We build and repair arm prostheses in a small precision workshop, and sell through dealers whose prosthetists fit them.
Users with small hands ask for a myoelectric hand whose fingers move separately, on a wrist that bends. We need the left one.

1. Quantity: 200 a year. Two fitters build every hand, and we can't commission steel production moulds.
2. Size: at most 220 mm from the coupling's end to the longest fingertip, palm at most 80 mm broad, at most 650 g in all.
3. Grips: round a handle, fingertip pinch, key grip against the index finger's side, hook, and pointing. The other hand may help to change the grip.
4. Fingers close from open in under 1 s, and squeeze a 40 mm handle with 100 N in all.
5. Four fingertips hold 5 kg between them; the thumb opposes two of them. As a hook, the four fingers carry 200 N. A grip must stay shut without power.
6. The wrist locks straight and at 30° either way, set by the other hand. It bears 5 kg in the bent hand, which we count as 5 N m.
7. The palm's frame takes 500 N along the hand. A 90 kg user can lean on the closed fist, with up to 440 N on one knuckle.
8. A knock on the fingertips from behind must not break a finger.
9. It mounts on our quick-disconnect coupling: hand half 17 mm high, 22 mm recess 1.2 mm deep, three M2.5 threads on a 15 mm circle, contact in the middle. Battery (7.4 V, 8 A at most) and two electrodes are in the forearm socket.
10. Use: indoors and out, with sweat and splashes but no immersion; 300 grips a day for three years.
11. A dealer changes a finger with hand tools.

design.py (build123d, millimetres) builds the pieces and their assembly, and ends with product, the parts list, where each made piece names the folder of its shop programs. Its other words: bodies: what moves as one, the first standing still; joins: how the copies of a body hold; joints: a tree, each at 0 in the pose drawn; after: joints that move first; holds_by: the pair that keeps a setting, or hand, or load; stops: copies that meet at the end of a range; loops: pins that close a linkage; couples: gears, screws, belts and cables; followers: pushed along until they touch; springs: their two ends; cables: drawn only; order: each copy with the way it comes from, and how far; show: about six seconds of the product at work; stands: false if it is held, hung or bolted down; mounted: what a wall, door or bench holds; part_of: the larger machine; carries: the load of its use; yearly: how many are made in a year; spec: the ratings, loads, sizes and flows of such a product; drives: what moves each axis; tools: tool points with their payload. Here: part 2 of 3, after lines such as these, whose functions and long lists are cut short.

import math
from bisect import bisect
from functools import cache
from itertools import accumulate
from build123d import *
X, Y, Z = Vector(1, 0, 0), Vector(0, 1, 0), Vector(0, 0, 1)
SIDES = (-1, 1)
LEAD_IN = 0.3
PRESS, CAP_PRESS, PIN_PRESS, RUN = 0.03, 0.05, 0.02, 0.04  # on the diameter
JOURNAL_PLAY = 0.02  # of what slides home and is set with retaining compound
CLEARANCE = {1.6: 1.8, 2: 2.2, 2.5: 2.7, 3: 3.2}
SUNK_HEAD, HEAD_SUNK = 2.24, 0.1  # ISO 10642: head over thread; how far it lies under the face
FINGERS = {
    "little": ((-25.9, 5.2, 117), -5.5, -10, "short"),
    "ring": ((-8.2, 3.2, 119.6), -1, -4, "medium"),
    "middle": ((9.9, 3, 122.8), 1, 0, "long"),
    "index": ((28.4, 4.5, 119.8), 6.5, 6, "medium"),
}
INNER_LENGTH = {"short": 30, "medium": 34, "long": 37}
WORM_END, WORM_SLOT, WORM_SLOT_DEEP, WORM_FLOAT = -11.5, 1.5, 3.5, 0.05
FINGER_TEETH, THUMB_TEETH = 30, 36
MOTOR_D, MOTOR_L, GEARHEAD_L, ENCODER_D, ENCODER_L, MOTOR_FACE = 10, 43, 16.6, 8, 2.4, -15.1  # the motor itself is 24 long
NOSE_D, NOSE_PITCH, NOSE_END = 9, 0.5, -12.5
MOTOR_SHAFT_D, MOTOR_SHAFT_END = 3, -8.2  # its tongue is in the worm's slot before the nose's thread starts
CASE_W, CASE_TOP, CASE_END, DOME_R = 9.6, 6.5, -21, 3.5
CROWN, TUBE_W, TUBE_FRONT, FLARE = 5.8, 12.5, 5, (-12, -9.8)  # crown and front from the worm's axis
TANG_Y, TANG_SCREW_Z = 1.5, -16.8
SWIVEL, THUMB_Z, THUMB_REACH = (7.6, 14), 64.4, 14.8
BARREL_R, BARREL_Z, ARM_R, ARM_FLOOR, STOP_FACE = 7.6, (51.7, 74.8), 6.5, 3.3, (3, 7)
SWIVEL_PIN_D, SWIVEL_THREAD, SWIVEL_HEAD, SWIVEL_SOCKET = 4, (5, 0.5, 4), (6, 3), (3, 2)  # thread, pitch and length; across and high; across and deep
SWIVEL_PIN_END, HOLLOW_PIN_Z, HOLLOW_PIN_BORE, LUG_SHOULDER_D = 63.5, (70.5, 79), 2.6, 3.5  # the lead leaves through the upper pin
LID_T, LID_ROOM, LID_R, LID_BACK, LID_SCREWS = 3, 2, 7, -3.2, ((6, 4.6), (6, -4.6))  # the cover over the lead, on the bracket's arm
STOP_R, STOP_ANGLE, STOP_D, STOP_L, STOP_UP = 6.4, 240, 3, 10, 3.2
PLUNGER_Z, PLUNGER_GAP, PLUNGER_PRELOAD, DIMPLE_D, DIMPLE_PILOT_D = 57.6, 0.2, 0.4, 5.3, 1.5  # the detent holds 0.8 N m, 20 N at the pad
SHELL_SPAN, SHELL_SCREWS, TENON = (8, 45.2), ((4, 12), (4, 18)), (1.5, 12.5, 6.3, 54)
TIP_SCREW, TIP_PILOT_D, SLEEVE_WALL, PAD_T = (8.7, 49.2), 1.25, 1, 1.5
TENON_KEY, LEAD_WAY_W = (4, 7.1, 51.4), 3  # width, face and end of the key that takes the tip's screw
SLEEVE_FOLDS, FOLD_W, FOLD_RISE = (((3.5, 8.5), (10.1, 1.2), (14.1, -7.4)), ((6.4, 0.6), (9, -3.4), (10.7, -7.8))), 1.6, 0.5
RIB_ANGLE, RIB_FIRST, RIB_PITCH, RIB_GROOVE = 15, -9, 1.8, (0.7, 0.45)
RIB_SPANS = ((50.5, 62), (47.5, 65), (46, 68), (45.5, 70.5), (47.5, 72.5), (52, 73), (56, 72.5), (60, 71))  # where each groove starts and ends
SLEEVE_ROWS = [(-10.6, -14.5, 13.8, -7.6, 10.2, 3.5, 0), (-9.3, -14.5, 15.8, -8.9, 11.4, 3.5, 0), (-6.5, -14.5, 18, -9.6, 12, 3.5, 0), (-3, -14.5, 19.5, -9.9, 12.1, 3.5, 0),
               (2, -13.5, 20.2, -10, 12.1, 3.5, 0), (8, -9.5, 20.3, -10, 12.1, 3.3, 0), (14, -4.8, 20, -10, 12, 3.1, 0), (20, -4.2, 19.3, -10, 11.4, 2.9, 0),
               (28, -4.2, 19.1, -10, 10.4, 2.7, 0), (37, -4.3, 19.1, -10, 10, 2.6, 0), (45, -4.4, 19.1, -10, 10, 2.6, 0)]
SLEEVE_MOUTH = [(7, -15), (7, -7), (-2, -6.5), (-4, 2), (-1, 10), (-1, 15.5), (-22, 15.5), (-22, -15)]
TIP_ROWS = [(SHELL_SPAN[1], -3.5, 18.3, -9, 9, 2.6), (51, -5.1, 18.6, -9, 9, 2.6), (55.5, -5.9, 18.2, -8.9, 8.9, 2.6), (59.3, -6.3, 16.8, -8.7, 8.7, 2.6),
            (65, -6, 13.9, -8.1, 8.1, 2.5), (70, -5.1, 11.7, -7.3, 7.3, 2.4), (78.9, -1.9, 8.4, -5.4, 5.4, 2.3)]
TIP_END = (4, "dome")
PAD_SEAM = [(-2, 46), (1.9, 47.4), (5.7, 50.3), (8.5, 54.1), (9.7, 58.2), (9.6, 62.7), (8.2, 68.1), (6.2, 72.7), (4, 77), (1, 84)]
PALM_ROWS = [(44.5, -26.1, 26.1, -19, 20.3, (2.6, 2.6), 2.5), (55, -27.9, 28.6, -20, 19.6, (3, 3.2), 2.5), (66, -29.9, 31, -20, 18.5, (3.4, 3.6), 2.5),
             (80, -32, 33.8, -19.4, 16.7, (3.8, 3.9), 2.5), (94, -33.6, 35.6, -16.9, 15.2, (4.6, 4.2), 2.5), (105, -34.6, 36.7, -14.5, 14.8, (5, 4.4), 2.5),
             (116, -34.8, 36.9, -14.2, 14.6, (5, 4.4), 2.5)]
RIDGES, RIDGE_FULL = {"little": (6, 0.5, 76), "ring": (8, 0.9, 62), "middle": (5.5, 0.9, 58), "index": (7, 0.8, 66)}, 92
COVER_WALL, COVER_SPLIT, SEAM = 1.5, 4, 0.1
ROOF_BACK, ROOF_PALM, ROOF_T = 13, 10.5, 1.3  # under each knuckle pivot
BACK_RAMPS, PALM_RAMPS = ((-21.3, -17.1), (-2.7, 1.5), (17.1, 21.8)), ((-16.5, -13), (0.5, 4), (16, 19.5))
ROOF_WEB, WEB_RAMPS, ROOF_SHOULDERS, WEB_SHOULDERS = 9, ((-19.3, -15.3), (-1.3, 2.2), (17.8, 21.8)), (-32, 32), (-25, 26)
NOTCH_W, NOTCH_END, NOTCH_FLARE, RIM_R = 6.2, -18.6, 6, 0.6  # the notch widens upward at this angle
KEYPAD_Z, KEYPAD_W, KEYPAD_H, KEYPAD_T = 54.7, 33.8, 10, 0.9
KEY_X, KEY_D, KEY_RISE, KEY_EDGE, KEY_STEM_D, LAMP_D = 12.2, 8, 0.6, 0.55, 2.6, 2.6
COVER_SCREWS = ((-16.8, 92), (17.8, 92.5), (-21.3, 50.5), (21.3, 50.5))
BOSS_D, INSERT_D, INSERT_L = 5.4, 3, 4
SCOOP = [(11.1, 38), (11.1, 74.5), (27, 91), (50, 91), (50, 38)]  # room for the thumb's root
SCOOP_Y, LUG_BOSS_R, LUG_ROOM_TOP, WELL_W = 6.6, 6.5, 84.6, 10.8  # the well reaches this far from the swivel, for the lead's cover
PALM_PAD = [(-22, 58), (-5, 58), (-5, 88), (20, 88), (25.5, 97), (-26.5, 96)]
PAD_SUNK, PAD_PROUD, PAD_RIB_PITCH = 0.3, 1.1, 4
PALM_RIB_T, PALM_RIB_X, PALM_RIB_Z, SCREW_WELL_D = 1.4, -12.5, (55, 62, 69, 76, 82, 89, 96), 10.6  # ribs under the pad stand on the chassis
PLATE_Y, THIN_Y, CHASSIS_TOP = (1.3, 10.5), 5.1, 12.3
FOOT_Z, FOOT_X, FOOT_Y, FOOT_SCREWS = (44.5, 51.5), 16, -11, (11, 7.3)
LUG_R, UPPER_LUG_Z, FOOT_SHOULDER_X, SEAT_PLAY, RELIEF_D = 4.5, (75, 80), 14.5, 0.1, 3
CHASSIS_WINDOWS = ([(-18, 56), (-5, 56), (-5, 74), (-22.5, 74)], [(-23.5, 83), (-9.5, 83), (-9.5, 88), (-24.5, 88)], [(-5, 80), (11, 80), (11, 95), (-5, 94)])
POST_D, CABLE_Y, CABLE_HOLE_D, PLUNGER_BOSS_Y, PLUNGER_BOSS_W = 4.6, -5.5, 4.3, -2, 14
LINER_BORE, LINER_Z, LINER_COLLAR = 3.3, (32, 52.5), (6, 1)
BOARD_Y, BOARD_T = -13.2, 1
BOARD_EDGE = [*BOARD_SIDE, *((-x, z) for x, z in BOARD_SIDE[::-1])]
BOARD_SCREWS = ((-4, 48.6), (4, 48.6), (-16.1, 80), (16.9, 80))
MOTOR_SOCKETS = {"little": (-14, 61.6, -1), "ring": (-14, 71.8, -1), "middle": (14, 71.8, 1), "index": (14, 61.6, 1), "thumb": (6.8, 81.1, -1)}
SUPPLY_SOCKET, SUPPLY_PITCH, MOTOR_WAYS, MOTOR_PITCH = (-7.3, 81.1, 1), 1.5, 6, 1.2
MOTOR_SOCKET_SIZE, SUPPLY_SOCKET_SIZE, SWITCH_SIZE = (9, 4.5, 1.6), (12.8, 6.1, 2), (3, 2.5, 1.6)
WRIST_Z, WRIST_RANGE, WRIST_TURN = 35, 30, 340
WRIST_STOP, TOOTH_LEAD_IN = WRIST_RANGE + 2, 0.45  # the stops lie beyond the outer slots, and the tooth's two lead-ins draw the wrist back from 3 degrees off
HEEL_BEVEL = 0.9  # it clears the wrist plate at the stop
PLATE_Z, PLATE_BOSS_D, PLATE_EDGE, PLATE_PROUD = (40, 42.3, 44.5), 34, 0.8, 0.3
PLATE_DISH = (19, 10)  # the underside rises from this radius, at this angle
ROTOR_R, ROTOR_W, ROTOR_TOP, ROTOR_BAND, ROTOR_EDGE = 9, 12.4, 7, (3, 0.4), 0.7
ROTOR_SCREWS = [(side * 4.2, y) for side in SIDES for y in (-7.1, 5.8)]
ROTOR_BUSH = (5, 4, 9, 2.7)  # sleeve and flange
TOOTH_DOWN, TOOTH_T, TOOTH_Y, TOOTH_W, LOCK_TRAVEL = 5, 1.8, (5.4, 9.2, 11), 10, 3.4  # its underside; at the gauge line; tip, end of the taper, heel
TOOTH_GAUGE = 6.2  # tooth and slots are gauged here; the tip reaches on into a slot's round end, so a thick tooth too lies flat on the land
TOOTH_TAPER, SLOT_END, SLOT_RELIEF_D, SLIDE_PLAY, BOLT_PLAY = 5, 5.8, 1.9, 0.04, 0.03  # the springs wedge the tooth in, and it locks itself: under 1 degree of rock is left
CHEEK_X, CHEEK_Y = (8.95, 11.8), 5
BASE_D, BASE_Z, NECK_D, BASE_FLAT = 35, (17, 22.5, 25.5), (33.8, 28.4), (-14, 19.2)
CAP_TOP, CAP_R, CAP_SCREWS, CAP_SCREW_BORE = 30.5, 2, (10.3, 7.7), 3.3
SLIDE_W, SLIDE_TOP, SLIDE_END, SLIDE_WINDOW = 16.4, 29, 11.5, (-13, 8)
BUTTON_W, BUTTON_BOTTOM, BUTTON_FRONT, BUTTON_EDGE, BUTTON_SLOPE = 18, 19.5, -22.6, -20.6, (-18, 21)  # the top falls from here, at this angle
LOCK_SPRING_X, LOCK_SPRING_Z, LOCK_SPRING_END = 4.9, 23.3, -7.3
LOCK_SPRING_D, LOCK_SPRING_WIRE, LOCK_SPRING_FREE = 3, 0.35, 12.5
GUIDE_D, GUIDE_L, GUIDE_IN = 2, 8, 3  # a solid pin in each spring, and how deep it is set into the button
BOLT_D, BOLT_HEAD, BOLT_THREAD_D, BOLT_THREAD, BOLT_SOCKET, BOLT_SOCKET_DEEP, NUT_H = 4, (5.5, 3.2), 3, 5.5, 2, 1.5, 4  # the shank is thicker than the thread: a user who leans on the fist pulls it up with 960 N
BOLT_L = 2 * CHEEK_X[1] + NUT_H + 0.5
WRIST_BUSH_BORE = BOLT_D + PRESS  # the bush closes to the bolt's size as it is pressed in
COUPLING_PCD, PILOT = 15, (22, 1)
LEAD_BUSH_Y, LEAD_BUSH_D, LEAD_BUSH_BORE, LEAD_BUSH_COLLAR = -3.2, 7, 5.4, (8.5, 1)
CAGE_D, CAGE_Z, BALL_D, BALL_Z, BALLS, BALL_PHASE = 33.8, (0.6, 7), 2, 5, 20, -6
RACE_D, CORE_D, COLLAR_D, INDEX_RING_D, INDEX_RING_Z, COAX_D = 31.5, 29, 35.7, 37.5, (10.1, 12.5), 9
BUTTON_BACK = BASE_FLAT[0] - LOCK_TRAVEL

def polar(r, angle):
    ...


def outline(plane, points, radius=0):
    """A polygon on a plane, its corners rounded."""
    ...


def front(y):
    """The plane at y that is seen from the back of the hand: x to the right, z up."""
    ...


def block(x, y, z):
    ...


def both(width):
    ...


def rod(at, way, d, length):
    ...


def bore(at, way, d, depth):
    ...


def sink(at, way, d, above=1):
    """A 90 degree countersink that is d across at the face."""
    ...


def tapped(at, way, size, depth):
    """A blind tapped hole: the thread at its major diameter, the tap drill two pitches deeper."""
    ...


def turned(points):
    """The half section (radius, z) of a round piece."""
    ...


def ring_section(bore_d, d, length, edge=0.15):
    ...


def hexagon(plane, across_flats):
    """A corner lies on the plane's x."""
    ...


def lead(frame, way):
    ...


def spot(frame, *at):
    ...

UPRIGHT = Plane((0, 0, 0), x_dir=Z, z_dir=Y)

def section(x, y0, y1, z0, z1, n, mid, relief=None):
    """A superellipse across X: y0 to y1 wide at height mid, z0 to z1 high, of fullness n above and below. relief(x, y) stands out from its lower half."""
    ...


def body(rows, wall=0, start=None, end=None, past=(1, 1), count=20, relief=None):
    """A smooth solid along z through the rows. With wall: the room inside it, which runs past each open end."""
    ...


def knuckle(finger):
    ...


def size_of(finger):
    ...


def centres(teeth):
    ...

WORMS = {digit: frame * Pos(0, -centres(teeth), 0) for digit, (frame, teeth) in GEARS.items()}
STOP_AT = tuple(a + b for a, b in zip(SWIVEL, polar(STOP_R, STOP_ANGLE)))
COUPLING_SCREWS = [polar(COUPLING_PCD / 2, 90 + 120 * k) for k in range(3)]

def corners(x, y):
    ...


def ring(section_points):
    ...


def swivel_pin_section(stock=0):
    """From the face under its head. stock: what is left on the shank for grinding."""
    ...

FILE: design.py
def make_swivel_pin():
    """It is screwed into the lower lug, and carries the lower half of the barrel."""
    (across, deep), top = SWIVEL_SOCKET, -SWIVEL_HEAD[1]
    with BuildPart() as pin:
        revolve(turned(swivel_pin_section()), Axis.Z)
        extrude(hexagon(Plane.XY.offset(top), across), deep, Z, mode=Mode.SUBTRACT)
        bore((0, 0, top), Z, across, deep + 0.3)
    return pin.part


def hollow_pin_section():
    r, inside, length = (SWIVEL_PIN_D - JOURNAL_PLAY) / 2, HOLLOW_PIN_BORE / 2, HOLLOW_PIN_Z[1] - HOLLOW_PIN_Z[0]
    return [(inside + LEAD_IN, 0), *ring_section(0, 2 * r, length)[1:-1], (inside + LEAD_IN, length), (inside, length - LEAD_IN), (inside, LEAD_IN)]


def make_hollow_pin():
    """It is pushed up through the barrel, to a shoulder in the upper lug. The lead only twists in it."""
    return ring(hollow_pin_section())


MOTOR_ROOM_END = MOTOR_L - MOTOR_FACE + 0.3


def thumb_motor_room(start):
    """Wider toward the pad, so that a grip never bends the shell onto the motor."""
    at = centres(THUMB_TEETH) - 0.3, 0, start
    return rod(at, Z, MOTOR_D + 0.9, MOTOR_ROOM_END - ENCODER_L - start) + rod(at, Z, ENCODER_D + 0.9, MOTOR_ROOM_END - start)


SHELL_FACE, TIP_FACE, TIP_HEAD_D = {-1: -8, 1: 8.7}, 8.5, 3.2  # where the screw heads lie
LEAD_BESIDE, LEAD_TURN_R = centres(THUMB_TEETH) - MOTOR_D / 2 - 1.2, 3.1  # the lead turns back over the encoder, and runs down beside the motor
# Its way through the shell, round the motor to the palm side: along, across from and to, thickness from and to
LEAD_WAY = [(SHELL_SPAN[0], 6.3, 8.7, 4, 9.7), (15, 8.5, 11, 4, 9.6), (22, 8.6, 11.5, 0, 8.6), (33, 5.4, 10.5, 0, 5.8),
            *((z, LEAD_BESIDE - 1.2, 10.5, -LEAD_WAY_W / 2, LEAD_WAY_W / 2) for z in (43, TENON[3]))]


def tenon_section(z, play=0):
    """Well rounded toward the pad, so that the tip keeps its wall there."""
    inner, outer, half, _ = TENON
    with BuildSketch(Plane.XY.offset(z)) as sketch:
        with Locations((inner - play, 0)):
            Rectangle(outer - inner + 2 * play, 2 * (half + play), align=(Align.MIN, Align.CENTER))
        fillet(sketch.vertices().group_by(Axis.X)[0], 2.4 + play)
    return sketch.sketch.face()


def tenon_key(play=0):
    width, face, end = TENON_KEY
    return block((TIP_SCREW[0] - width / 2 - play, TIP_SCREW[0] + width / 2 + play), (-face - play, 0), (SHELL_SPAN[1] - play, end + 3 * play))


def make_thumb_shell():
    low, high = SHELL_SPAN
    tube = centres(THUMB_TEETH) - TUBE_FRONT
    with BuildPart() as shell:
        add(sleeve_shape(SLEEVE_WALL - 0.1))  # the sleeve is stretched over it
        add(block(both(60), both(60), SHELL_SPAN), mode=Mode.INTERSECT)
        add(block((-20, -2.9), both(30), (low, 16)), mode=Mode.SUBTRACT)
        extrude(tenon_section(high), TENON[3] - high, Z)
        add(tenon_key())
        socket = [(-0.1, CASE_W / 2 + 0.1), (tube - 0.15, CASE_W / 2 + 0.1), (tube - 0.15, TUBE_W / 2 + 0.1), (13.5, TUBE_W / 2 + 0.1), (13.5, 14), (22, 14)]
        extrude(outline(Plane.XY.offset(low), [(x, -y) for x, y in socket] + socket[::-1]), -CASE_END - low, Z, mode=Mode.SUBTRACT)
        add(block((-9, 0), both(CASE_W + 0.2), (low, 12)), mode=Mode.SUBTRACT)
        add(thumb_motor_room(-CASE_END), mode=Mode.SUBTRACT)
        loft([outline(Plane.XY.offset(z), [(x0, y0), (x1, y0), (x1, y1), (x0, y1)]) for z, x0, x1, y0, y1 in LEAD_WAY], ruled=True, mode=Mode.SUBTRACT)
        for out, along in SHELL_SCREWS:
            for side in SIDES:
                bore((out, 0, along), Y * side, CLEARANCE[2.5], 12)
                sink((out, SHELL_FACE[side], along), -Y * side, 2.5 * SUNK_HEAD, 0)
        for side in SIDES:  # each pair of heads lies in one hollow
            with BuildSketch(front(SHELL_FACE[side])):
                SlotArc(Edge.make_line(*SHELL_SCREWS), 2.5 * SUNK_HEAD)
            extrude(amount=-3 * side, mode=Mode.SUBTRACT)
        bore((TIP_SCREW[0], 0, TIP_SCREW[1]), -Y, TIP_PILOT_D, 12)
    return shell.part


@cache
def thumb_tip_shape(wall=0):
    return body(TIP_ROWS, wall, end=TIP_END, count=22)


@cache
def thumb_pad_room():
    with BuildPart() as room:
        with BuildSketch(Plane.XZ):
            with BuildLine():
                Spline(*PAD_SEAM, tangents=((1, 0), (-0.4, 1)))
                Polyline(PAD_SEAM[-1], (-14, PAD_SEAM[-1][1]), (-14, PAD_SEAM[0][1]), PAD_SEAM[0])
            make_face()
        extrude(amount=14, both=True)
        add(thumb_tip_shape(PAD_T), mode=Mode.SUBTRACT)
    return room.part


def make_thumb_tip():
    top = TENON[3]
    with BuildPart() as tip:
        add(thumb_tip_shape())
        add(thumb_pad_room(), mode=Mode.SUBTRACT)
        extrude(tenon_section(SHELL_SPAN[1] - 1, 0.1), top - SHELL_SPAN[1] + 1.3, Z, mode=Mode.SUBTRACT)
        add(tenon_key(0.1), mode=Mode.SUBTRACT)
        add(thumb_motor_room(SHELL_SPAN[1] - 1), mode=Mode.SUBTRACT)
        add(block((LEAD_BESIDE - 1.2, centres(THUMB_TEETH) + 1.1), both(LEAD_WAY_W), (top, MOTOR_ROOM_END + LEAD_TURN_R + 0.9)), mode=Mode.SUBTRACT)  # the lead turns back in this
        bore((TIP_SCREW[0], 0, TIP_SCREW[1]), -Y, CLEARANCE[1.6], 12)
        sink((TIP_SCREW[0], -TIP_FACE, TIP_SCREW[1]), Y, TIP_HEAD_D, 0)
        bore((TIP_SCREW[0], -TIP_FACE, TIP_SCREW[1]), -Y, TIP_HEAD_D + 0.8, 2)
    return tip.part


@cache
def thumb_ribs():
    """The grooves between them."""
    with BuildPart() as grooves:
        with BuildSketch(Plane.XZ):
            for k, (start, end) in enumerate(RIB_SPANS):
                with Locations(Rot(0, 0, -RIB_ANGLE) * Pos(RIB_FIRST - k * RIB_PITCH, (start + end) / 2)):
                    SlotCenterToCenter(end - start, RIB_GROOVE[0], rotation=90)
        extrude(amount=14, both=True)
        add(thumb_tip_shape(RIB_GROOVE[1]), mode=Mode.SUBTRACT)
    return grooves.part


def make_thumb_pad():
    """It is moulded by itself, and bonded into the tip's recess."""
    with BuildPart() as pad:
        add(thumb_tip_shape())
        add(thumb_pad_room(), mode=Mode.INTERSECT)
        add(thumb_ribs(), mode=Mode.SUBTRACT)
    return pad.part


def sleeve_shape(wall=0):
    return body(SLEEVE_ROWS, wall, past=(-wall, 1), count=26)


def sleeve_mouth():
    return Solid.extrude(outline(front(-14), SLEEVE_MOUTH, 2), Y * 28)


@cache
def sleeve_outside():
    """With the two folds that lie round the thumb's root."""
    with BuildPart() as outside:
        with BuildSketch(Plane.XZ):
            for fold in SLEEVE_FOLDS:
                SlotArc(Edge.make_three_point_arc(*fold), FOLD_W)
        extrude(amount=14, both=True)
        add(sleeve_shape(-FOLD_RISE), mode=Mode.INTERSECT)
        add(sleeve_shape())
    return outside.part


def make_thumb_sleeve():
    with BuildPart() as sleeve:
        add(sleeve_outside())
        add(sleeve_shape(SLEEVE_WALL), mode=Mode.SUBTRACT)
        add(sleeve_mouth(), mode=Mode.SUBTRACT)
    return sleeve.part


# The palm

def lug(r, z, back=0):
    """Round about the thumb's swivel, straight toward the back of the hand."""
    with BuildPart() as piece:
        with BuildSketch(Plane.XY.offset(z[0])):
            with Locations(SWIVEL):
                Circle(r)
                Rectangle(2 * r, SWIVEL[1] - back, align=(Align.CENTER, Align.MAX))
        extrude(amount=z[1] - z[0])
    return piece.part


def knuckle_line(down, ramps, ends=(-45, 45)):
    """The stepped line that runs a given way under the four pivots."""
    levels = [at[2] - down for at, *_ in FINGERS.values()]
    return list(zip([ends[0], *(x for ramp in ramps for x in ramp), ends[1]], [z for z in levels for _ in SIDES]))


def seat_sides(finger):
    """Left and right end of a seat, and the reliefs for its corners; the two outer seats run out at the chassis's edge."""
    half, walls = (CASE_W + SEAT_PLAY) / 2, {"little": (1,), "index": (-1,)}.get(finger, SIDES)
    return *(side * (half if side in walls else CASE_W) for side in SIDES), [(side * (half - 1), CASE_END + 1) for side in walls]


def finger_seat(finger):
    """The pocket that takes a housing's tang."""
    left, right, reliefs = seat_sides(finger)
    with BuildPart() as seat:
        with BuildSketch(front(TANG_Y)):
            with Locations((left, CASE_END)):
                Rectangle(right - left, 14, align=Align.MIN)
            with Locations(*reliefs):
                Circle(RELIEF_D / 2)
        extrude(amount=7)
    return seat.part


def seat_screw_y(finger):
    """Where the head of a finger's screw lies, measured from its pivot."""
    return min(PLATE_Y[1] - FINGERS[finger][0][1] - 0.6, TANG_Y + 4.5)


POST_THREAD = 5
SWIVEL_TAP = (SWIVEL_THREAD[0], SWIVEL_THREAD[2] + 0.2), (SWIVEL_THREAD[0] - SWIVEL_THREAD[1], SWIVEL_THREAD[2] + 1)  # thread and tap drill


def make_chassis():
    top = knuckle_line(CHASSIS_TOP, PALM_RAMPS, (-30.2, 32.4))
    with BuildPart() as chassis:
        with BuildSketch(front(PLATE_Y[0])):
            Polygon((-20, FOOT_Z[0]), (20, FOOT_Z[0]), (24.3, 49), (top[-1][0], 97), *top[::-1], (top[0][0], 95), (-24.3, 49), align=None)
            for window in CHASSIS_WINDOWS:
                add(outline(Plane.XY, window, 2.2), mode=Mode.SUBTRACT)
        extrude(amount=PLATE_Y[0] - PLATE_Y[1])
        root = [(FOOT_SHOULDER_X, 40), (FOOT_SHOULDER_X, FOOT_Z[1]), (SWIVEL[0] - BARREL_R - 0.6, FOOT_Z[1]), (SWIVEL[0] - BARREL_R - 0.6, UPPER_LUG_Z[0]),
                (SWIVEL[0] + LUG_R, UPPER_LUG_Z[0]), (SWIVEL[0] + LUG_R, 81.5), (24.5, 94.5), (40, 94.5), (40, 40)]
        extrude(outline(front(THIN_Y), root), 10, Y, mode=Mode.SUBTRACT)
        extrude(outline(front(7), [(-17, 40), (-17, 56), (-24, 88), (-31, 96), (-40, 96), (-40, 40)]), 10, Y, mode=Mode.SUBTRACT)
        add(block(both(2 * FOOT_X), (FOOT_Y, PLATE_Y[0]), FOOT_Z))
        add(block((SWIVEL[0] - PLUNGER_BOSS_W / 2, SWIVEL[0] + PLUNGER_BOSS_W / 2), (PLUNGER_BOSS_Y, PLATE_Y[0]), (FOOT_Z[1], PLUNGER_Z + PLUNGER_BOSS_W / 2)))
        for z in (FOOT_Z, UPPER_LUG_Z):
            add(lug(LUG_R, z, PLATE_Y[0]))
        for x, z in BOARD_SCREWS:
            add(rod((x, PLATE_Y[0], z), -Y, POST_D, PLATE_Y[0] - BOARD_Y))
            tapped((x, BOARD_Y, z), Y, 2, POST_THREAD)
        for finger in FINGERS:
            frame = knuckle(finger)
            add(frame * finger_seat(finger), mode=Mode.SUBTRACT)
            bore(spot(frame, 0, TANG_Y, TANG_SCREW_Z), lead(frame, Y), CLEARANCE[3], 12)
            sink(spot(frame, 0, seat_screw_y(finger) + 2, TANG_SCREW_Z), lead(frame, -Y), 3 * SUNK_HEAD + 2 * 2, 0)
        for x, z in COVER_SCREWS:
            bore((x, 0, z), Y, CLEARANCE[2], 12)
        for x, y in corners(*FOOT_SCREWS):
            tapped((x, y, FOOT_Z[0]), Z, 3, FOOT_Z[1] - FOOT_Z[0])
        bore((0, CABLE_Y, FOOT_Z[0]), Z, CABLE_HOLE_D, FOOT_Z[1] - FOOT_Z[0])
        bore((0, CABLE_Y, FOOT_Z[0]), Z, *LINER_COLLAR)
        bore((*SWIVEL, FOOT_Z[0]), Z, SWIVEL_PIN_D, HOLLOW_PIN_Z[1] - FOOT_Z[0])  # the pins slide in: nothing is pressed across the plate's grain
        bore((*SWIVEL, FOOT_Z[0]), Z, LUG_SHOULDER_D, UPPER_LUG_Z[1] - FOOT_Z[0])
        for d, depth in SWIVEL_TAP:
            bore((*SWIVEL, FOOT_Z[0]), Z, d, depth)
        bore((*STOP_AT, FOOT_Z[0]), Z, STOP_D + JOURNAL_PLAY, FOOT_Z[1] - FOOT_Z[0])
        bore((SWIVEL[0], PLUNGER_BOSS_Y, PLUNGER_Z), Y, BALL_PLUNGER_D, 10)
    return chassis.part


def ridges(z, x):
    """How far the back stands out; each ridge follows its finger's motor."""
    out = 0
    for finger, (half, high, end) in RIDGES.items():
        (x0, _, z0), lean, *_ = FINGERS[finger]
        across, along = (x - x0 - (z - z0) * math.tan(math.radians(lean))) / half, min(max((z - end) / (RIDGE_FULL - end), 0), 1)
        out += high * (math.sin(along * math.pi / 2) * math.cos(min(abs(across), 1) * math.pi / 2)) ** 2
    return out


@cache
def palm_shape(wall=0):
    return body(PALM_ROWS, wall, count=14, relief=None if wall else ridges)


def skin(out):
    """The palm's outside, shifted toward the palm side."""
    return Pos(0, out, 0) * palm_shape()


def above_roof(down=0):
    """The roof rises to a web between each two fingers, and falls away at both shoulders."""
    wires = []
    for y, under, ramps in ((-30, ROOF_BACK, BACK_RAMPS), (-11, ROOF_BACK, BACK_RAMPS), (-6, ROOF_WEB, WEB_RAMPS), (-1, ROOF_PALM, PALM_RAMPS), (30, ROOF_PALM, PALM_RAMPS)):
        line = knuckle_line(under + down, ramps, WEB_SHOULDERS if ramps is WEB_RAMPS else ROOF_SHOULDERS)
        wires.append(outline(front(y), [(-45, line[0][1] - 4), *line, (45, line[-1][1] - 4), (45, 130), (-45, 130)]).outer_wire())
    return Solid.make_loft(wires, ruled=True)


@cache
def palm_solid(wall=0):
    """The closed palm, or the room inside it."""
    with BuildPart() as palm:
        add(palm_shape(wall))
        add(above_roof(ROOF_T if wall else 0), mode=Mode.SUBTRACT)
    return palm.part


def housing_way(finger, y):
    """What a cover leaves free for a housing's tang, on its way in along y."""
    frame = knuckle(finger)
    xs = [spot(frame, side * (CASE_W / 2 + 0.3), reach, z)[0] for side in SIDES for reach in y for z in (-9, -15)]
    return min(xs), max(xs)


def keypad_outline(grow=0):
    with BuildSketch(front(-30)) as sketch:
        with Locations((0, KEYPAD_Z)):
            SlotOverall(KEYPAD_W + 2 * grow, KEYPAD_H + 2 * grow)
    return Solid.extrude(sketch.sketch.face(), Y * 20)


SWITCH_Y = BOARD_Y - BOARD_T - SWITCH_SIZE[2]
KEY_Y, BACKING_Y = SWITCH_Y - 0.25, SWITCH_Y - 0.9  # the gap outlasts the printed cover's scatter
RADIO_RELIEF_W, RADIO_RELIEF_DEEP, RADIO_RELIEF_Z = 11.5, 0.6, (57, 62)  # in the keypad's backing


def make_back_cover():
    with BuildPart() as room:
        add(palm_solid(COVER_WALL))
        add(keypad_outline(1.2) & block(both(60), (-30, BACKING_Y), (0, 100)), mode=Mode.SUBTRACT)
        add(block(both(RADIO_RELIEF_W), (BACKING_Y - RADIO_RELIEF_DEEP, BOARD_Y), RADIO_RELIEF_Z))
        for x, z in COVER_SCREWS:
            add(rod((x, PLATE_Y[0], z), -Y, BOSS_D, 30), mode=Mode.SUBTRACT)
    with BuildPart() as cover:
        add(palm_solid())
        add(block(both(100), (COVER_SPLIT, 30), (0, 140)), mode=Mode.SUBTRACT)
        add(room.part, mode=Mode.SUBTRACT)
        add(keypad_outline(0.15) - skin(KEYPAD_T), mode=Mode.SUBTRACT)
        for x in (-KEY_X, KEY_X):
            bore((x, -30, KEYPAD_Z), Y, KEY_D, 16)
        bore((0, -30, KEYPAD_Z), Y, LAMP_D + 0.1, 16)
        for x, z in COVER_SCREWS:
            bore((x, PLATE_Y[0], z), -Y, INSERT_D, INSERT_L)
            bore((x, PLATE_Y[0], z), -Y, 2.4, INSERT_L + 4)
        add(WORMS["little"] * rod((0, 0, CASE_END), -Z, MOTOR_D + 0.4, MOTOR_L - ENCODER_L - MOTOR_FACE + CASE_END + 0.5), mode=Mode.SUBTRACT)
        for finger in FINGERS:
            frame, crown = knuckle(finger), -centres(FINGER_TEETH) - CROWN
            with BuildSketch(Plane(frame).offset(CASE_END - 0.3)):  # the housing's tube
                with Locations((0, crown - 0.25)):
                    RectangleRounded(TUBE_W + 0.5, 30, TUBE_W / 2, align=(Align.CENTER, Align.MIN))
            extrude(amount=16, mode=Mode.SUBTRACT)
            with BuildSketch(Plane(frame * front(-8).location)):  # the notch that its back shows through
                mouth = NOTCH_W / 2 + 16 * math.tan(math.radians(NOTCH_FLARE))
                add(outline(Plane.XY, [(-NOTCH_W / 2, NOTCH_END), (NOTCH_W / 2, NOTCH_END), (mouth, NOTCH_END + 16), (-mouth, NOTCH_END + 16)], 2.8))
            extrude(amount=12, mode=Mode.SUBTRACT)
            x, y, z = spot(frame, 0, crown + TUBE_W / 2, -ROOF_BACK)
            add(block((x - TUBE_W / 2 - 0.4, x + TUBE_W / 2 + 0.4), (y, 10), (z - 3, z + 6)), mode=Mode.SUBTRACT)
        top = cover.faces().sort_by(SortBy.AREA)[-1].edges().filter_by(lambda e: e.center().Y < -12 and e.center().Z > FINGERS["little"][0][2] - ROOF_BACK - 1)
        fillet(top.filter_by(lambda e: e.bounding_box().size.X > e.bounding_box().size.Z), RIM_R)  # the rim between the notches
    return cover.part


def scoop(wall=0):
    with BuildSketch() as floor:
        add(outline(Plane.XY, SCOOP, 5))
        if wall:
            offset(amount=wall)
    return Solid.extrude(front(SCOOP_Y - wall) * floor.sketch.face(), Y * 20)


def palm_pad_outline(grow=0):
    with BuildSketch() as sketch:
        add(outline(Plane.XY, PALM_PAD, 3))
        with Locations(*COVER_SCREWS[:2]):
            Circle(2.4, mode=Mode.SUBTRACT)
        if grow:
            offset(amount=grow)
    return Solid.extrude(front(9) * sketch.sketch.face(), Y * 20)


def cover_screw_y(x, z):
    """The chassis face that the palm cover bears on at a screw, and where the head lies."""
    return (PLATE_Y[1], 12.7) if z > UPPER_LUG_Z[1] else (7, 8.7) if x < 0 else (THIN_Y, SCOOP_Y)

def palm_ribs(well):
    """They pass a grip on to the chassis, wall the thumb's well off from the board, and close the ways to the fingers' screws."""
    with BuildPart() as ribs:
        for z in PALM_RIB_Z:
            add(block((-40, 40 if z > LUG_ROOM_TOP else SWIVEL[0]), (0, 30), (z - PALM_RIB_T / 2, z + PALM_RIB_T / 2)))
        add(block((PALM_RIB_X - PALM_RIB_T / 2, PALM_RIB_X + PALM_RIB_T / 2), (0, 30), (PALM_RIB_Z[0], PALM_RIB_Z[-1])))
        add(block((SWIVEL[0] - WELL_W - PALM_RIB_T, SWIVEL[0]), (0, 30), (well[0] - PALM_RIB_T, well[1] + PALM_RIB_T)))
        for finger in FINGERS:
            add(knuckle(finger) * rod((0, 0, TANG_SCREW_Z), Y, SCREW_WELL_D, 20))
        add(block(both(100), (-10, PLATE_Y[1]), (0, 140)), mode=Mode.SUBTRACT)
    return ribs.part


def make_palm_cover():
    well, wall = (BARREL_Z[0] - 0.1, BARREL_Z[1] + 0.1), LUG_BOSS_R - LUG_R
    with BuildPart() as bosses:
        for z in ((FOOT_Z[0], well[0]), (well[1], LUG_ROOM_TOP + 1.8)):
            add(lug(LUG_BOSS_R, z, SCOOP_Y - 1))
        fillet(bosses.edges().group_by(Axis.Z)[-1].filter_by(lambda e: e.center().Y > SCOOP_Y), 2)
        add(block((SWIVEL[0], FOOT_SHOULDER_X + wall), (SCOOP_Y - 1, PLATE_Y[1] + wall), (FOOT_Z[0], well[0])))
    with BuildPart() as room:
        add(palm_solid(COVER_WALL))
        add(scoop(ROOF_T), mode=Mode.SUBTRACT)
        add(palm_ribs(well), mode=Mode.SUBTRACT)
        for x, z in COVER_SCREWS:
            add(rod((x, cover_screw_y(x, z)[0], z), Y, BOSS_D + 1, 20), mode=Mode.SUBTRACT)
    with BuildPart() as cover:
        add(palm_solid())
        add(scoop(), mode=Mode.SUBTRACT)
        add(bosses.part)
        add(block(both(100), (-30, COVER_SPLIT + SEAM), (0, 140)), mode=Mode.SUBTRACT)
        add(room.part, mode=Mode.SUBTRACT)
        add(lug(LUG_R + 0.3, (FOOT_Z[0] - 1, UPPER_LUG_Z[1] + 0.4)), mode=Mode.SUBTRACT)
        add(lug(LUG_R - 2, (UPPER_LUG_Z[1], LUG_ROOM_TOP)), mode=Mode.SUBTRACT)  # the thumb's lead turns in this
        add(block((SWIVEL[0], FOOT_SHOULDER_X + 0.3), (0, PLATE_Y[1] + 0.3), (FOOT_Z[0] - 1, well[0])), mode=Mode.SUBTRACT)
        add(block((SWIVEL[0] - BARREL_R - 0.4, SWIVEL[0] + BARREL_R + 0.4), (0, 30), well), mode=Mode.SUBTRACT)
        add(block((SWIVEL[0] - WELL_W, SWIVEL[0]), (0, 30), (THUMB_Z - LID_R - 0.4, THUMB_Z + LID_R + 0.4)), mode=Mode.SUBTRACT)
        add(palm_pad_outline(0.15) - skin(-PAD_SUNK), mode=Mode.SUBTRACT)
        for x, z in COVER_SCREWS:
            bore((x, 0, z), Y, CLEARANCE[2], 20)
            sink((x, cover_screw_y(x, z)[1], z), -Y, 2 * SUNK_HEAD, 12)
        for finger in FINGERS:
            frame = knuckle(finger)
            z = FINGERS[finger][0][2]
            add(block(housing_way(finger, (0, TANG_Y)), (0, spot(frame, 0, TANG_Y, 0)[1] + 1.2), (z - ROOF_BACK, z)), mode=Mode.SUBTRACT)
            bore(spot(frame, 0, seat_screw_y(finger), TANG_SCREW_Z), lead(frame, Y), 3 * SUNK_HEAD + 0.3, 12)  # a finger comes off without this cover
    return cover.part


@cache
def keypad_underside():
    with BuildPart() as under:
        add(skin(KEYPAD_T))
        for x in (-KEY_X, KEY_X):
            bore((x, KEY_Y, KEYPAD_Z), -Y, KEY_STEM_D, 10)
    return under.part


def key_dome(x):
    with BuildPart() as key:
        add(rod((x, -30, KEYPAD_Z), Y, KEY_D, 18) & skin(-KEY_RISE))
        fillet(key.edges().filter_by(lambda e: e.bounding_box().max.Y < BOARD_Y), KEY_EDGE)
    return key.part


def keypad_top():
    with BuildPart() as top:
        add(keypad_outline() & palm_shape())
        for x in (-KEY_X, KEY_X):
            add(key_dome(x))
        bore((0, -30, KEYPAD_Z), Y, LAMP_D, 30)
    return top.part


def make_keypad():
    with BuildPart() as keypad:
        add(keypad_top())
        add(keypad_underside(), mode=Mode.SUBTRACT)
    return keypad.part


LIGHT_GUIDE_L, LIGHT_GUIDE_COLLAR = 4.2, (4, 0.9)
LIGHT_GUIDE_SECTION = [(0, 0), (LIGHT_GUIDE_COLLAR[0] / 2, 0), (LIGHT_GUIDE_COLLAR[0] / 2, LIGHT_GUIDE_COLLAR[1]), (LAMP_D / 2, LIGHT_GUIDE_COLLAR[1]),
                       (LAMP_D / 2, LIGHT_GUIDE_L - 0.2), (LAMP_D / 2 - 0.2, LIGHT_GUIDE_L), (0, LIGHT_GUIDE_L)]


def make_light_guide():
    return ring(LIGHT_GUIDE_SECTION)


def palm_pad_top():
    with BuildPart() as grooves:
        for z in range(PALM_PAD[0][1] + PAD_RIB_PITCH, PALM_PAD[2][1], PAD_RIB_PITCH):
            add(block((-30, 0), (9, 30), (z - 0.6, z + 0.6)))
        add(skin(PAD_PROUD - 0.5), mode=Mode.SUBTRACT)
    with BuildPart() as top:
        add(palm_pad_outline() & skin(PAD_PROUD))
        add(grooves.part, mode=Mode.SUBTRACT)
    return top.part


def make_palm_pad():
    with BuildPart() as pad:
        add(palm_pad_top())
        add(skin(-PAD_SUNK), mode=Mode.SUBTRACT)
    return pad.part


def make_main_board():
    with BuildPart() as board:
        with BuildSketch():
            Polygon(*BOARD_EDGE, align=None)
            with Locations(*BOARD_SCREWS):
                Circle(CLEARANCE[2] / 2, mode=Mode.SUBTRACT)
        extrude(amount=BOARD_T)
    return board.part


# The wrist

def plate_section(r):
    (under, step, top), boss, (flat, angle) = PLATE_Z, PLATE_BOSS_D / 2, PLATE_DISH
    return [(0, top), (r, top), (r, step + (r - flat) * math.tan(math.radians(angle))), (flat, step), (boss, step), (boss, under + PLATE_EDGE), (boss - PLATE_EDGE, under), (0, under)]


SWIVEL_WAY_D = SWIVEL_HEAD[0] + 0.3


def make_wrist_plate():
    under, _, top = PLATE_Z
    _, x0, x1, y0, y1, n, mid = PALM_ROWS[0]
    half = (ROTOR_W + 0.1) / 2, ROTOR_R + ROTOR_BAND[1] + 0.05
    with BuildPart() as plate:
        extrude(Face(UPRIGHT * section(under, x0 - PLATE_PROUD, x1 + PLATE_PROUD, y0 - PLATE_PROUD, y1 + PLATE_PROUD, n, mid)), top - under, Z)
        revolve(turned(plate_section(x1 + 1.5)), Axis.Z, mode=Mode.INTERSECT)
        with BuildSketch(Plane.XY.offset(under)):  # the rotor's pocket
            Rectangle(2 * half[0], 2 * half[1])
            with Locations(*corners(half[0] - 1, half[1] - 1)):
                Circle(RELIEF_D / 2)
        extrude(amount=WRIST_Z + ROTOR_TOP - under, mode=Mode.SUBTRACT)
        for x, y in ROTOR_SCREWS:
            bore((x, y, under), Z, CLEARANCE[2], top - under)
            sink((x, y, top), -Z, 2 * SUNK_HEAD + 2 * HEAD_SUNK)
        for x, y in corners(*FOOT_SCREWS):
            bore((x, y, under), Z, CLEARANCE[3], top - under)
            sink((x, y, under), Z, 3 * SUNK_HEAD + 2 * HEAD_SUNK)
        bore((0, CABLE_Y, under), Z, CABLE_HOLE_D, top - under)
        bore((*SWIVEL, under), Z, SWIVEL_WAY_D, top - under)
    return plate.part


ROTOR_THREAD, ROTOR_GROOVE_W, ROTOR_GROOVE_Y = 4.4, 4, -3.9
LOCK_ANGLES = (-WRIST_RANGE, 0, WRIST_RANGE)


def tooth_top(y):
    """From the wrist's pivot."""
    return TOOTH_T - TOOTH_DOWN + (y - TOOTH_GAUGE) * math.tan(math.radians(TOOTH_TAPER))


def lock_slot():
    """It ends in a drilled hole, so that the lands between the slots have no notch."""
    with BuildPart() as slot:
        with BuildSketch(Plane.YZ):
            Polygon((SLOT_END, -TOOTH_DOWN), (ROTOR_R + 3, -TOOTH_DOWN), *((y, tooth_top(y)) for y in (ROTOR_R + 3, SLOT_END)), align=None)
            with Locations((SLOT_END, TOOTH_T / 2 - TOOTH_DOWN)):
                Circle(SLOT_RELIEF_D / 2)
        extrude(amount=ROTOR_W, both=True)
    return slot.part


def rotor_blank():
    with BuildPart() as blank:
        with BuildSketch(Plane.YZ):
            Circle(ROTOR_R)
            split(bisect_by=Plane.XZ)
            Rectangle(2 * ROTOR_R, ROTOR_BAND[0], align=(Align.CENTER, Align.MIN))
        extrude(amount=ROTOR_W / 2, both=True)
        chamfer(blank.edges().filter_by(lambda e: abs(e.center().X) > 1 and e.center().Z < ROTOR_BAND[0] - 0.1), ROTOR_EDGE)
        add(block(both(ROTOR_W), both(2 * (ROTOR_R + ROTOR_BAND[1])), (ROTOR_BAND[0], ROTOR_TOP)))
    return blank.part


def make_wrist_rotor():
    with BuildPart() as rotor:
        add(rotor_blank())
        bore((-ROTOR_W / 2, 0, 0), X, ROTOR_BUSH[0], ROTOR_W)
        for side in SIDES:
            sink((side * ROTOR_W / 2, 0, 0), -X * side, ROTOR_BUSH[0] + 2 * LEAD_IN, 0)
        for angle in LOCK_ANGLES:
            add(Rot(angle, 0, 0) * lock_slot(), mode=Mode.SUBTRACT)
        for x, y in ROTOR_SCREWS:
            tapped((x, y, ROTOR_TOP), -Z, 2, ROTOR_THREAD)
        bore((0, CABLE_Y, ROTOR_TOP), -Z, CABLE_HOLE_D, 20)
        with BuildSketch(Plane(Rot(WRIST_RANGE, 0, 0) * front(ROTOR_GROOVE_Y).location)):  # the lead hangs straight in this groove when the wrist is bent
            with Locations((0, -ROTOR_R / 2)):
                SlotCenterToCenter(ROTOR_R, ROTOR_GROOVE_W, rotation=90)
        extrude(amount=ROTOR_R, mode=Mode.SUBTRACT)
    return rotor.part


def collared_section(bore_d, d, z, collar, at):
    """A tube that slips into a hole d, with a collar that is shut in its counterbore (diameter, depth) from the height at."""
    r, rim, top = (d - 2 * RUN) / 2, collar[0] / 2 - 0.1, at + collar[1] - 0.1
    below = [(r, z[0]), (r, at)] * (at > z[0])
    return [(bore_d / 2 + 0.2, z[0]), *below, (rim, at), (rim, top), (r, top), (r, z[1]), (bore_d / 2 + 0.2, z[1]), (bore_d / 2, z[1] - 0.2), (bore_d / 2, z[0] + 0.2)]


LINER_SECTION = collared_section(LINER_BORE, CABLE_HOLE_D, LINER_Z, LINER_COLLAR, FOOT_Z[0])
LEAD_BUSH_SECTION = collared_section(LEAD_BUSH_BORE, LEAD_BUSH_D, (0, BASE_Z[2] - BASE_Z[0] + PILOT[1] - 0.1), LEAD_BUSH_COLLAR, 0)


def make_lead_liner():
    return ring(LINER_SECTION)


def make_lead_bush():
    return ring(LEAD_BUSH_SECTION)


def wrist_bush_section():
    d, length, flange, thick = ROTOR_BUSH
    r, inside = (d + PRESS) / 2, WRIST_BUSH_BORE / 2
    return [(inside + LEAD_IN, 0), (flange / 2 - 0.2, 0), (flange / 2, 0.2), (flange / 2, thick), (r, thick), (r, thick + length - LEAD_IN), (r - LEAD_IN, thick + length), (inside, thick + length), (inside, LEAD_IN)]


def make_wrist_bush():
    return ring(wrist_bush_section())


def bolt_section():
    (head, high), shank, r, length = BOLT_HEAD, (BOLT_D - BOLT_PLAY) / 2, BOLT_THREAD_D / 2, BOLT_L
    return [(0, -high), (head / 2 - 0.2, -high), (head / 2, 0.2 - high), (head / 2, 0), (shank, 0), (shank, length - BOLT_THREAD - 0.3), (r, length - BOLT_THREAD),
            (r, length - 0.4), (r - 0.4, length), (0, length)]


def make_wrist_bolt():
    with BuildPart() as bolt:
        revolve(turned(bolt_section()), Axis.Z)
        extrude(hexagon(Plane.XY.offset(-BOLT_HEAD[1]), BOLT_SOCKET), BOLT_SOCKET_DEEP, Z, mode=Mode.SUBTRACT)
        bore((0, 0, -BOLT_HEAD[1]), Z, BOLT_SOCKET, BOLT_SOCKET_DEEP + 0.6)
    return bolt.part


def base_section(top):
    foot, neck, _ = BASE_Z
    return [(0, foot - PILOT[1]), (PILOT[0] / 2 - 0.03 - LEAD_IN, foot - PILOT[1]), (PILOT[0] / 2 - 0.03, foot - PILOT[1] + LEAD_IN), (PILOT[0] / 2 - 0.03, foot), (NECK_D[0] / 2, foot),
            (NECK_D[0] / 2 - 0.6, foot + 2.2), (NECK_D[1] / 2, neck - 0.3), (NECK_D[1] / 2, neck), (BASE_D / 2, neck), (BASE_D / 2, top), (0, top)]


CAP_THREAD, COUPLING_SCREW_Z, COUPLING_SCREW_BORE = 3.6, 22.5, 4.7


def make_wrist_base():
    top = BASE_Z[2]
    stop = WRIST_Z + (PLATE_Z[0] - WRIST_Z) / math.cos(math.radians(WRIST_STOP)) - CHEEK_Y * math.tan(math.radians(WRIST_STOP))
    with BuildPart() as base:
        revolve(turned(base_section(top)), Axis.Z)
        for side in SIDES:  # the cheeks' shoulders stop the wrist plate
            with BuildSketch(Plane.YZ.offset(side * CHEEK_X[0])) as cheek:
                Polygon((-CHEEK_Y, top), (CHEEK_Y, top), (CHEEK_Y, stop), (0, PLATE_Z[0] + 0.5), (-CHEEK_Y, stop), align=None)
                fillet(cheek.vertices().sort_by(Axis.Y)[-1], 5)
                with Locations((0, WRIST_Z)):
                    Circle(BOLT_D / 2, mode=Mode.SUBTRACT)
            extrude(amount=side * (CHEEK_X[1] - CHEEK_X[0]))
            bore((side * LOCK_SPRING_X, LOCK_SPRING_END, LOCK_SPRING_Z), -Y, LOCK_SPRING_D + 0.2, 12)
        add(block(both(BASE_D), (-BASE_D, BASE_FLAT[0]), (BASE_FLAT[1], top)), mode=Mode.SUBTRACT)
        bore((0, LEAD_BUSH_Y, top), -Z, LEAD_BUSH_D, 12)  # the lead's way
        bore((0, LEAD_BUSH_Y, BASE_Z[0] - PILOT[1]), Z, *LEAD_BUSH_COLLAR)
        for x, y in COUPLING_SCREWS:
            bore((x, y, top), -Z, CLEARANCE[2.5], 12)
            bore((x, y, top), -Z, COUPLING_SCREW_BORE, top - COUPLING_SCREW_Z)
        for x, y in corners(*CAP_SCREWS):
            tapped((x, y, top), -Z, 1.6, CAP_THREAD)
    return base.part


def wrist_cap_section():
    with BuildSketch(Plane.XZ) as sketch:
        Polygon((0, BASE_Z[2]), (BASE_D / 2, BASE_Z[2]), (BASE_D / 2, CAP_TOP), (0, CAP_TOP), align=None)
        fillet(sketch.vertices().group_by(Axis.X)[-1].sort_by(Axis.Y)[-1], CAP_R)
    return sketch.sketch.face()


CAP_SCREW_Z, CAP_RELIEFS, CAP_RELIEF_D = CAP_TOP - 1.7, corners(CHEEK_X[1] - 0.55, CHEEK_Y - 0.55), 2


def make_wrist_cap():
    under = BASE_Z[2]
    with BuildPart() as cap:
        revolve(wrist_cap_section(), Axis.Z)
        with BuildSketch(Plane.XY.offset(under)):  # the slide's channel
            with Locations((0, SLIDE_END + LOCK_TRAVEL + 0.3)):
                RectangleRounded(SLIDE_W + 0.2, 40, 3.4, align=(Align.CENTER, Align.MAX))
            with Locations((0, BASE_FLAT[0] + 1.8)):
                RectangleRounded(BUTTON_W + 0.4, 12, 1.6, align=(Align.CENTER, Align.MAX))
        extrude(amount=SLIDE_TOP + SLIDE_PLAY / 2 - under, mode=Mode.SUBTRACT)
        with BuildSketch(Plane.XY.offset(under)):  # the window for cheeks, rotor and tooth
            Rectangle(2 * CHEEK_X[1] + 0.2, 2 * CHEEK_Y + 0.2)
            with Locations(*CAP_RELIEFS):
                Circle(CAP_RELIEF_D / 2)
            RectangleRounded(ROTOR_W + 0.6, 2 * ROTOR_R + 1.6, 1.6)
            with Locations((0, SLIDE_END + LOCK_TRAVEL + 0.3)):
                RectangleRounded(TOOTH_W + 0.8, 10, 1.6, align=(Align.CENTER, Align.MAX))
        extrude(amount=CAP_TOP - under, mode=Mode.SUBTRACT)
        for x, y in corners(*CAP_SCREWS):
            bore((x, y, under), Z, CLEARANCE[1.6], CAP_TOP - under)
            bore((x, y, CAP_SCREW_Z), Z, CAP_SCREW_BORE, 3)
    return cap.part


TOOTH_SIDE = [(SLIDE_WINDOW[1], SLIDE_TOP), (TOOTH_Y[2], SLIDE_TOP), *((y, WRIST_Z + z) for y, z in (
    (TOOTH_Y[2], tooth_top(TOOTH_Y[1]) - HEEL_BEVEL), (TOOTH_Y[2] - HEEL_BEVEL, tooth_top(TOOTH_Y[1])), (TOOTH_Y[1], tooth_top(TOOTH_Y[1])),
    (TOOTH_Y[0] + TOOTH_LEAD_IN, tooth_top(TOOTH_Y[0] + TOOTH_LEAD_IN)), (TOOTH_Y[0], tooth_top(TOOTH_Y[0]) - TOOTH_LEAD_IN),
    (TOOTH_Y[0], TOOTH_LEAD_IN - TOOTH_DOWN), (TOOTH_Y[0] + TOOTH_LEAD_IN, -TOOTH_DOWN), (SLIDE_WINDOW[1], -TOOTH_DOWN)))]


def make_lock_slide():
    under = BASE_Z[2] + SLIDE_PLAY / 2
    with BuildPart() as slide:
        with BuildSketch(Plane.XY.offset(BUTTON_BOTTOM)):
            with BuildLine():
                Polyline((-BUTTON_W / 2, BUTTON_EDGE), (-BUTTON_W / 2, BUTTON_BACK), (BUTTON_W / 2, BUTTON_BACK), (BUTTON_W / 2, BUTTON_EDGE))
                ThreePointArc((BUTTON_W / 2, BUTTON_EDGE), (0, BUTTON_FRONT), (-BUTTON_W / 2, BUTTON_EDGE))
            make_face()
        extrude(amount=SLIDE_TOP - BUTTON_BOTTOM)
        slope = [(BUTTON_SLOPE[0], SLIDE_TOP), (BUTTON_SLOPE[0] - 6, SLIDE_TOP), (BUTTON_SLOPE[0] - 6, SLIDE_TOP - 6 * math.tan(math.radians(BUTTON_SLOPE[1])))]
        extrude(outline(Plane.YZ, slope), BUTTON_W, both=True, mode=Mode.SUBTRACT)
        with BuildSketch(Plane.XY.offset(under)) as frame:
            with Locations((0, BUTTON_BACK)):
                Rectangle(SLIDE_W, SLIDE_END - BUTTON_BACK, align=(Align.CENTER, Align.MIN))
            fillet(frame.vertices().group_by(Axis.Y)[-1], 3.3)
            with Locations((0, SLIDE_WINDOW[0])):
                RectangleRounded(ROTOR_W + 0.4, SLIDE_WINDOW[1] - SLIDE_WINDOW[0], 2, align=(Align.CENTER, Align.MIN), mode=Mode.SUBTRACT)
        extrude(amount=SLIDE_TOP - under)
        extrude(outline(Plane.YZ, TOOTH_SIDE), TOOTH_W / 2, both=True)
        for side in SIDES:
            bore((side * LOCK_SPRING_X, BUTTON_BACK, LOCK_SPRING_Z), -Y, GUIDE_D + JOURNAL_PLAY, BUTTON_BACK - BUTTON_FRONT)
    return slide.part


def make_lock_spring():
    return ring(ring_section(LOCK_SPRING_D - 2 * LOCK_SPRING_WIRE, LOCK_SPRING_D, LOCK_SPRING_END - BUTTON_BACK, 0.05))


# Bought parts

@cache
def cap_screw(size, length):
    """ISO 4762"""
    head = {1.6: 3, 2: 3.8, 2.5: 4.5}[size]
    with BuildPart() as screw:
        revolve(turned([(0, -length), (0.38 * size, -length), (size / 2, 0.12 * size - length), (size / 2, 0), (head / 2, 0), (head / 2, 0.9 * size), (head / 2 - 0.1 * size, size), (0, size)]), Axis.Z)
        extrude(hexagon(Plane.XY.offset(size), 2 if size > 2 else 1.5), 0.55 * size, -Z, mode=Mode.SUBTRACT)
    return screw.part


@cache
def sunk_screw(size, length):
    """ISO 10642"""
    head = SUNK_HEAD * size / 2
    with BuildPart() as screw:
        revolve(turned([(0, -length), (0.4 * size, -length), (size / 2, 0.1 * size - length), (size / 2, size / 2 - head), (head, 0), (0, 0)]), Axis.Z)
        extrude(hexagon(Plane.XY, {2: 1.3, 2.5: 1.5, 3: 2}[size]), 0.44 * size, -Z, mode=Mode.SUBTRACT)
    return screw.part


@cache
def dowel(d, length):
    """ISO 2338, ISO 8734"""
    return ring(ring_section(0, d, length, 0.1 * d))


def make_tip_screw():
    with BuildPart() as screw:
        revolve(turned([(0, -4), (0.6, -4), (0.8, -3.6), (0.8, 0.8 - TIP_HEAD_D / 2), (TIP_HEAD_D / 2, 0), (0, 0)]), Axis.Z)
        extrude(hexagon(Plane.XY, 1.3), 0.7, -Z, mode=Mode.SUBTRACT)
    return screw.part


def make_lock_nut():
    """ISO 10511 M3"""
    with BuildPart() as nut:
        extrude(hexagon(Plane.XY.rotated((0, 0, 30)), 5.5), 2.4, Z)
        revolve(turned([(0, 0), (2.75, 0), (3.2, 0.34), (3.2, 2.06), (2.75, 2.4), (0, 2.4)]), Axis.Z, mode=Mode.INTERSECT)
        revolve(turned([(0, 2.4), (2.6, 2.4), (2.6, 3.4), (2.2, NUT_H), (0, NUT_H)]), Axis.Z)
        bore((0, 0, 0), Z, BOLT_THREAD_D, NUT_H)
    return nut.part


def bearing_rings(bore_d, d, width):
    parting = bore_d + 0.32 * (d - bore_d)
    return ring(ring_section(bore_d, parting, width, 0.05)), ring(ring_section(parting + 0.1, d, width, 0.1))


def thrust_washers(bore_d, d, height):
    """The housing washer with the ball cage on it, and the shaft washer."""
    washer, cage = 0.3 * height, 0.7 * height - 0.05
    seat = [(bore_d / 2 + 0.1, 0), (d / 2, 0), (d / 2, washer), (d / 2 - 0.25, washer), (d / 2 - 0.25, cage), (bore_d / 2 + 0.1, cage)]
    return ring(seat), ring([(r, z + height - washer) for r, z in ring_section(bore_d, d - 0.2, washer, 0.05)])


def make_motor():
    """Gearhead, coreless motor and encoder in one case; it is screwed home on its shoulder, and its nose backs the thrust bearing."""
    r, cap, end, gear = MOTOR_D / 2, ENCODER_D / 2, MOTOR_FACE - MOTOR_L, MOTOR_FACE - GEARHEAD_L
    return ring([(0, end), (cap - 0.3, end), (cap, end + 0.3), (cap, end + ENCODER_L), (r, end + ENCODER_L), (r, gear - 0.3), (r - 0.3, gear), (r, gear + 0.3), (r, MOTOR_FACE), (NOSE_D / 2, MOTOR_FACE),
                 (NOSE_D / 2, NOSE_END - 0.25), (NOSE_D / 2 - 0.25, NOSE_END), (MOTOR_SHAFT_D / 2 + 0.02, NOSE_END), (MOTOR_SHAFT_D / 2 + 0.02, NOSE_END - 6), (0, NOSE_END - 6)])


def make_motor_shaft():
    half = (WORM_SLOT - RUN) / 2
    with BuildPart() as shaft:
        add(rod((0, 0, NOSE_END - 5.95), Z, MOTOR_SHAFT_D, MOTOR_SHAFT_END - NOSE_END + 5.95))
        for side in SIDES:
            flat = [(half, WORM_END - 0.3), (half, MOTOR_SHAFT_END - 0.4), (half - 0.4, MOTOR_SHAFT_END), (MOTOR_D, MOTOR_SHAFT_END), (MOTOR_D, WORM_END - 0.3)]
            extrude(outline(Plane.YZ, [(side * y, z) for y, z in flat]), MOTOR_D, both=True, mode=Mode.SUBTRACT)
    return shaft.part


BALL_PLUNGER_D = 10  # thread, M
BALL_PLUNGER_L = 19  # body length, without the nose
BALL_PLUNGER_NOSE = 6  # ball diameter
BALL_PLUNGER_S = 2  # stroke; the nose stands out as far
BALL_PLUNGER_SLOT = 1.6  # screwdriver slot's width
BALL_PLUNGER_DEEP = 1.9  # depth of the slot


def make_ball_plunger_body():
    r = BALL_PLUNGER_NOSE / 2
    lip = 0.12 * r
    mouth = math.sqrt(r * r - max(0, r - BALL_PLUNGER_S - lip) ** 2) + 0.02
    with BuildPart() as plunger:
        with Locations((0, 0, -BALL_PLUNGER_L / 2)):
            Cylinder(BALL_PLUNGER_D / 2, BALL_PLUNGER_L)
        chamfer(plunger.edges().filter_by(GeomType.CIRCLE), 0.08 * BALL_PLUNGER_D)
        with Locations((0, 0, -lip / 2)):
            Cylinder(mouth, lip, mode=Mode.SUBTRACT)  # rolled in, keeps the ball
        with Locations((0, 0, -lip - 0.3 * BALL_PLUNGER_L)):
            Cylinder(r + 0.05, 0.6 * BALL_PLUNGER_L, mode=Mode.SUBTRACT)  # room for the spring
        with Locations((0, 0, BALL_PLUNGER_DEEP / 2 - BALL_PLUNGER_L)):
            Box(2 * BALL_PLUNGER_D, BALL_PLUNGER_SLOT, BALL_PLUNGER_DEEP, mode=Mode.SUBTRACT)
    return plunger.part


def make_ball_plunger_ball():
    with BuildPart() as nose:
        with Locations((0, 0, BALL_PLUNGER_S - BALL_PLUNGER_NOSE / 2)):
            Sphere(BALL_PLUNGER_NOSE / 2)
    return nose.part


def ball(d):
    with BuildPart() as piece:
        Sphere(d / 2)
    return piece.part


def make_coupling_body():
    """The hand side of the quick-disconnect wrist: crown, ball track, collar and three tapped holes."""
    top, (low, high), track = BASE_Z[0], INDEX_RING_Z, CORE_D / 2
    with BuildPart() as coupling:
        revolve(turned([(COAX_D / 2, 0.5), (track, 0.5), (track, CAGE_Z[1] + 0.7), (CAGE_D / 2, CAGE_Z[1] + 0.7), (CAGE_D / 2, low - 0.05), (RACE_D / 2, low - 0.05), (RACE_D / 2, high + 0.05),
                        (COLLAR_D / 2, high + 0.05), (COLLAR_D / 2, top - 1.3), (COLLAR_D / 2 - 0.4, top - 0.9), (COLLAR_D / 2 - 0.4, top), (PILOT[0] / 2, top), (PILOT[0] / 2, top - PILOT[1] - 0.2),
                        (COAX_D / 2, top - PILOT[1] - 0.2)]), Axis.Z)
        revolve(turned([(COLLAR_D / 2 - 0.15, top - 2.2), (COLLAR_D / 2 + 0.15, top - 2.5), (COLLAR_D / 2 + 0.15, top - 1.9)]), Axis.Z, mode=Mode.SUBTRACT)
        with BuildSketch():  # the crown
            with PolarLocations(13.3, 12, 275):
                Rectangle(5.4, 5.2)
        extrude(amount=CAGE_Z[0] - 0.05)
        with BuildSketch(Plane.XY.offset(high)):  # the detents, 15 degrees apart
            with PolarLocations(COLLAR_D / 2, 24):
                Rectangle(2, 2.2)
        extrude(amount=0.7, mode=Mode.SUBTRACT)
        for x, y in COUPLING_SCREWS:
            bore((x, y, top), -Z, 2.5, 9)
    return coupling.part


BALL_PLACES = [Rot(0, 0, BALL_PHASE + 360 * k / BALLS) * Pos(0, -(CAGE_D - BALL_D) / 2 - 0.2, BALL_Z) for k in range(BALLS)]


def make_coupling_cage():
    with BuildPart() as cage:
        revolve(turned([(r, z + CAGE_Z[0]) for r, z in ring_section(CORE_D + 0.1, CAGE_D, CAGE_Z[1] - CAGE_Z[0], 0.2)]), Axis.Z)
        for place in BALL_PLACES:
            with BuildSketch(Plane(place * front(BALL_D / 2).location)):
                with Locations((0, -BALL_D / 2)):
                    RectangleRounded(BALL_D + 0.1, 2.7, 1, align=(Align.CENTER, Align.MIN))
            extrude(amount=3, mode=Mode.SUBTRACT)
    return cage.part


def make_coupling_ring():
    with BuildPart() as index_ring:
        with BuildSketch(Plane.XY.offset(INDEX_RING_Z[0])):
            Circle(INDEX_RING_D / 2)
            for k in range(4):
                Polygon((0, 0), polar(30, 24 + 90 * k), polar(30, 56 + 90 * k), align=None, mode=Mode.SUBTRACT)
            Circle(COLLAR_D / 2 - 0.2)
            Circle(RACE_D / 2 + 0.05, mode=Mode.SUBTRACT)
        extrude(amount=INDEX_RING_Z[1] - INDEX_RING_Z[0])
    return index_ring.part


COAX_TOP = 10


def make_coaxial_socket():
    return ring([(3, 0.5), (COAX_D / 2, 0.5), (COAX_D / 2, COAX_TOP), (0, COAX_TOP), (0, 8.5), (1.5, 8.5), (1.5, 6), (2.2, 6), (2.2, 3.5), (3, 3.5)])


def socket(width, deep, high, key=None):
    """A board socket, open toward +y; it grips its plug from the sides."""
    with BuildPart() as piece:
        add(block(both(width), both(deep), (0, high)))
        add(plug(width - PRESS, deep, high, key), mode=Mode.SUBTRACT)
    return piece.part


def plug(width, deep, high, key=None):
    """With the height of a key that runs lengthwise, it slides in along the board; without, it is pressed down."""
    with BuildPart() as piece:
        add(block(both(width - 1.4), (1 - deep / 2, deep / 2 + 0.4), (0.3, high)))
        add(block((0, width / 2 - 0.3), (-0.5, deep / 2 if key else 0.5), (0.3, key or high)))
    return piece.part


def make_key_switch():
    width, deep, high = SWITCH_SIZE
    with BuildPart() as switch:
        add(block(both(width), both(deep), (0, high - 0.4)))
        add(rod((0, 0, 0), Z, 1.5, high))
    return switch.part


BOARD = front(BOARD_Y).location
*SOCKET_PLACES, SUPPLY_PLACE = [BOARD * Pos(x, z, BOARD_T) * Rot(0, 0, -90 * side) for x, z, side in (*MOTOR_SOCKETS.values(), SUPPLY_SOCKET)]
SIZES = {size: [f for f in FINGERS if size_of(f) == size] for size in INNER_LENGTH}
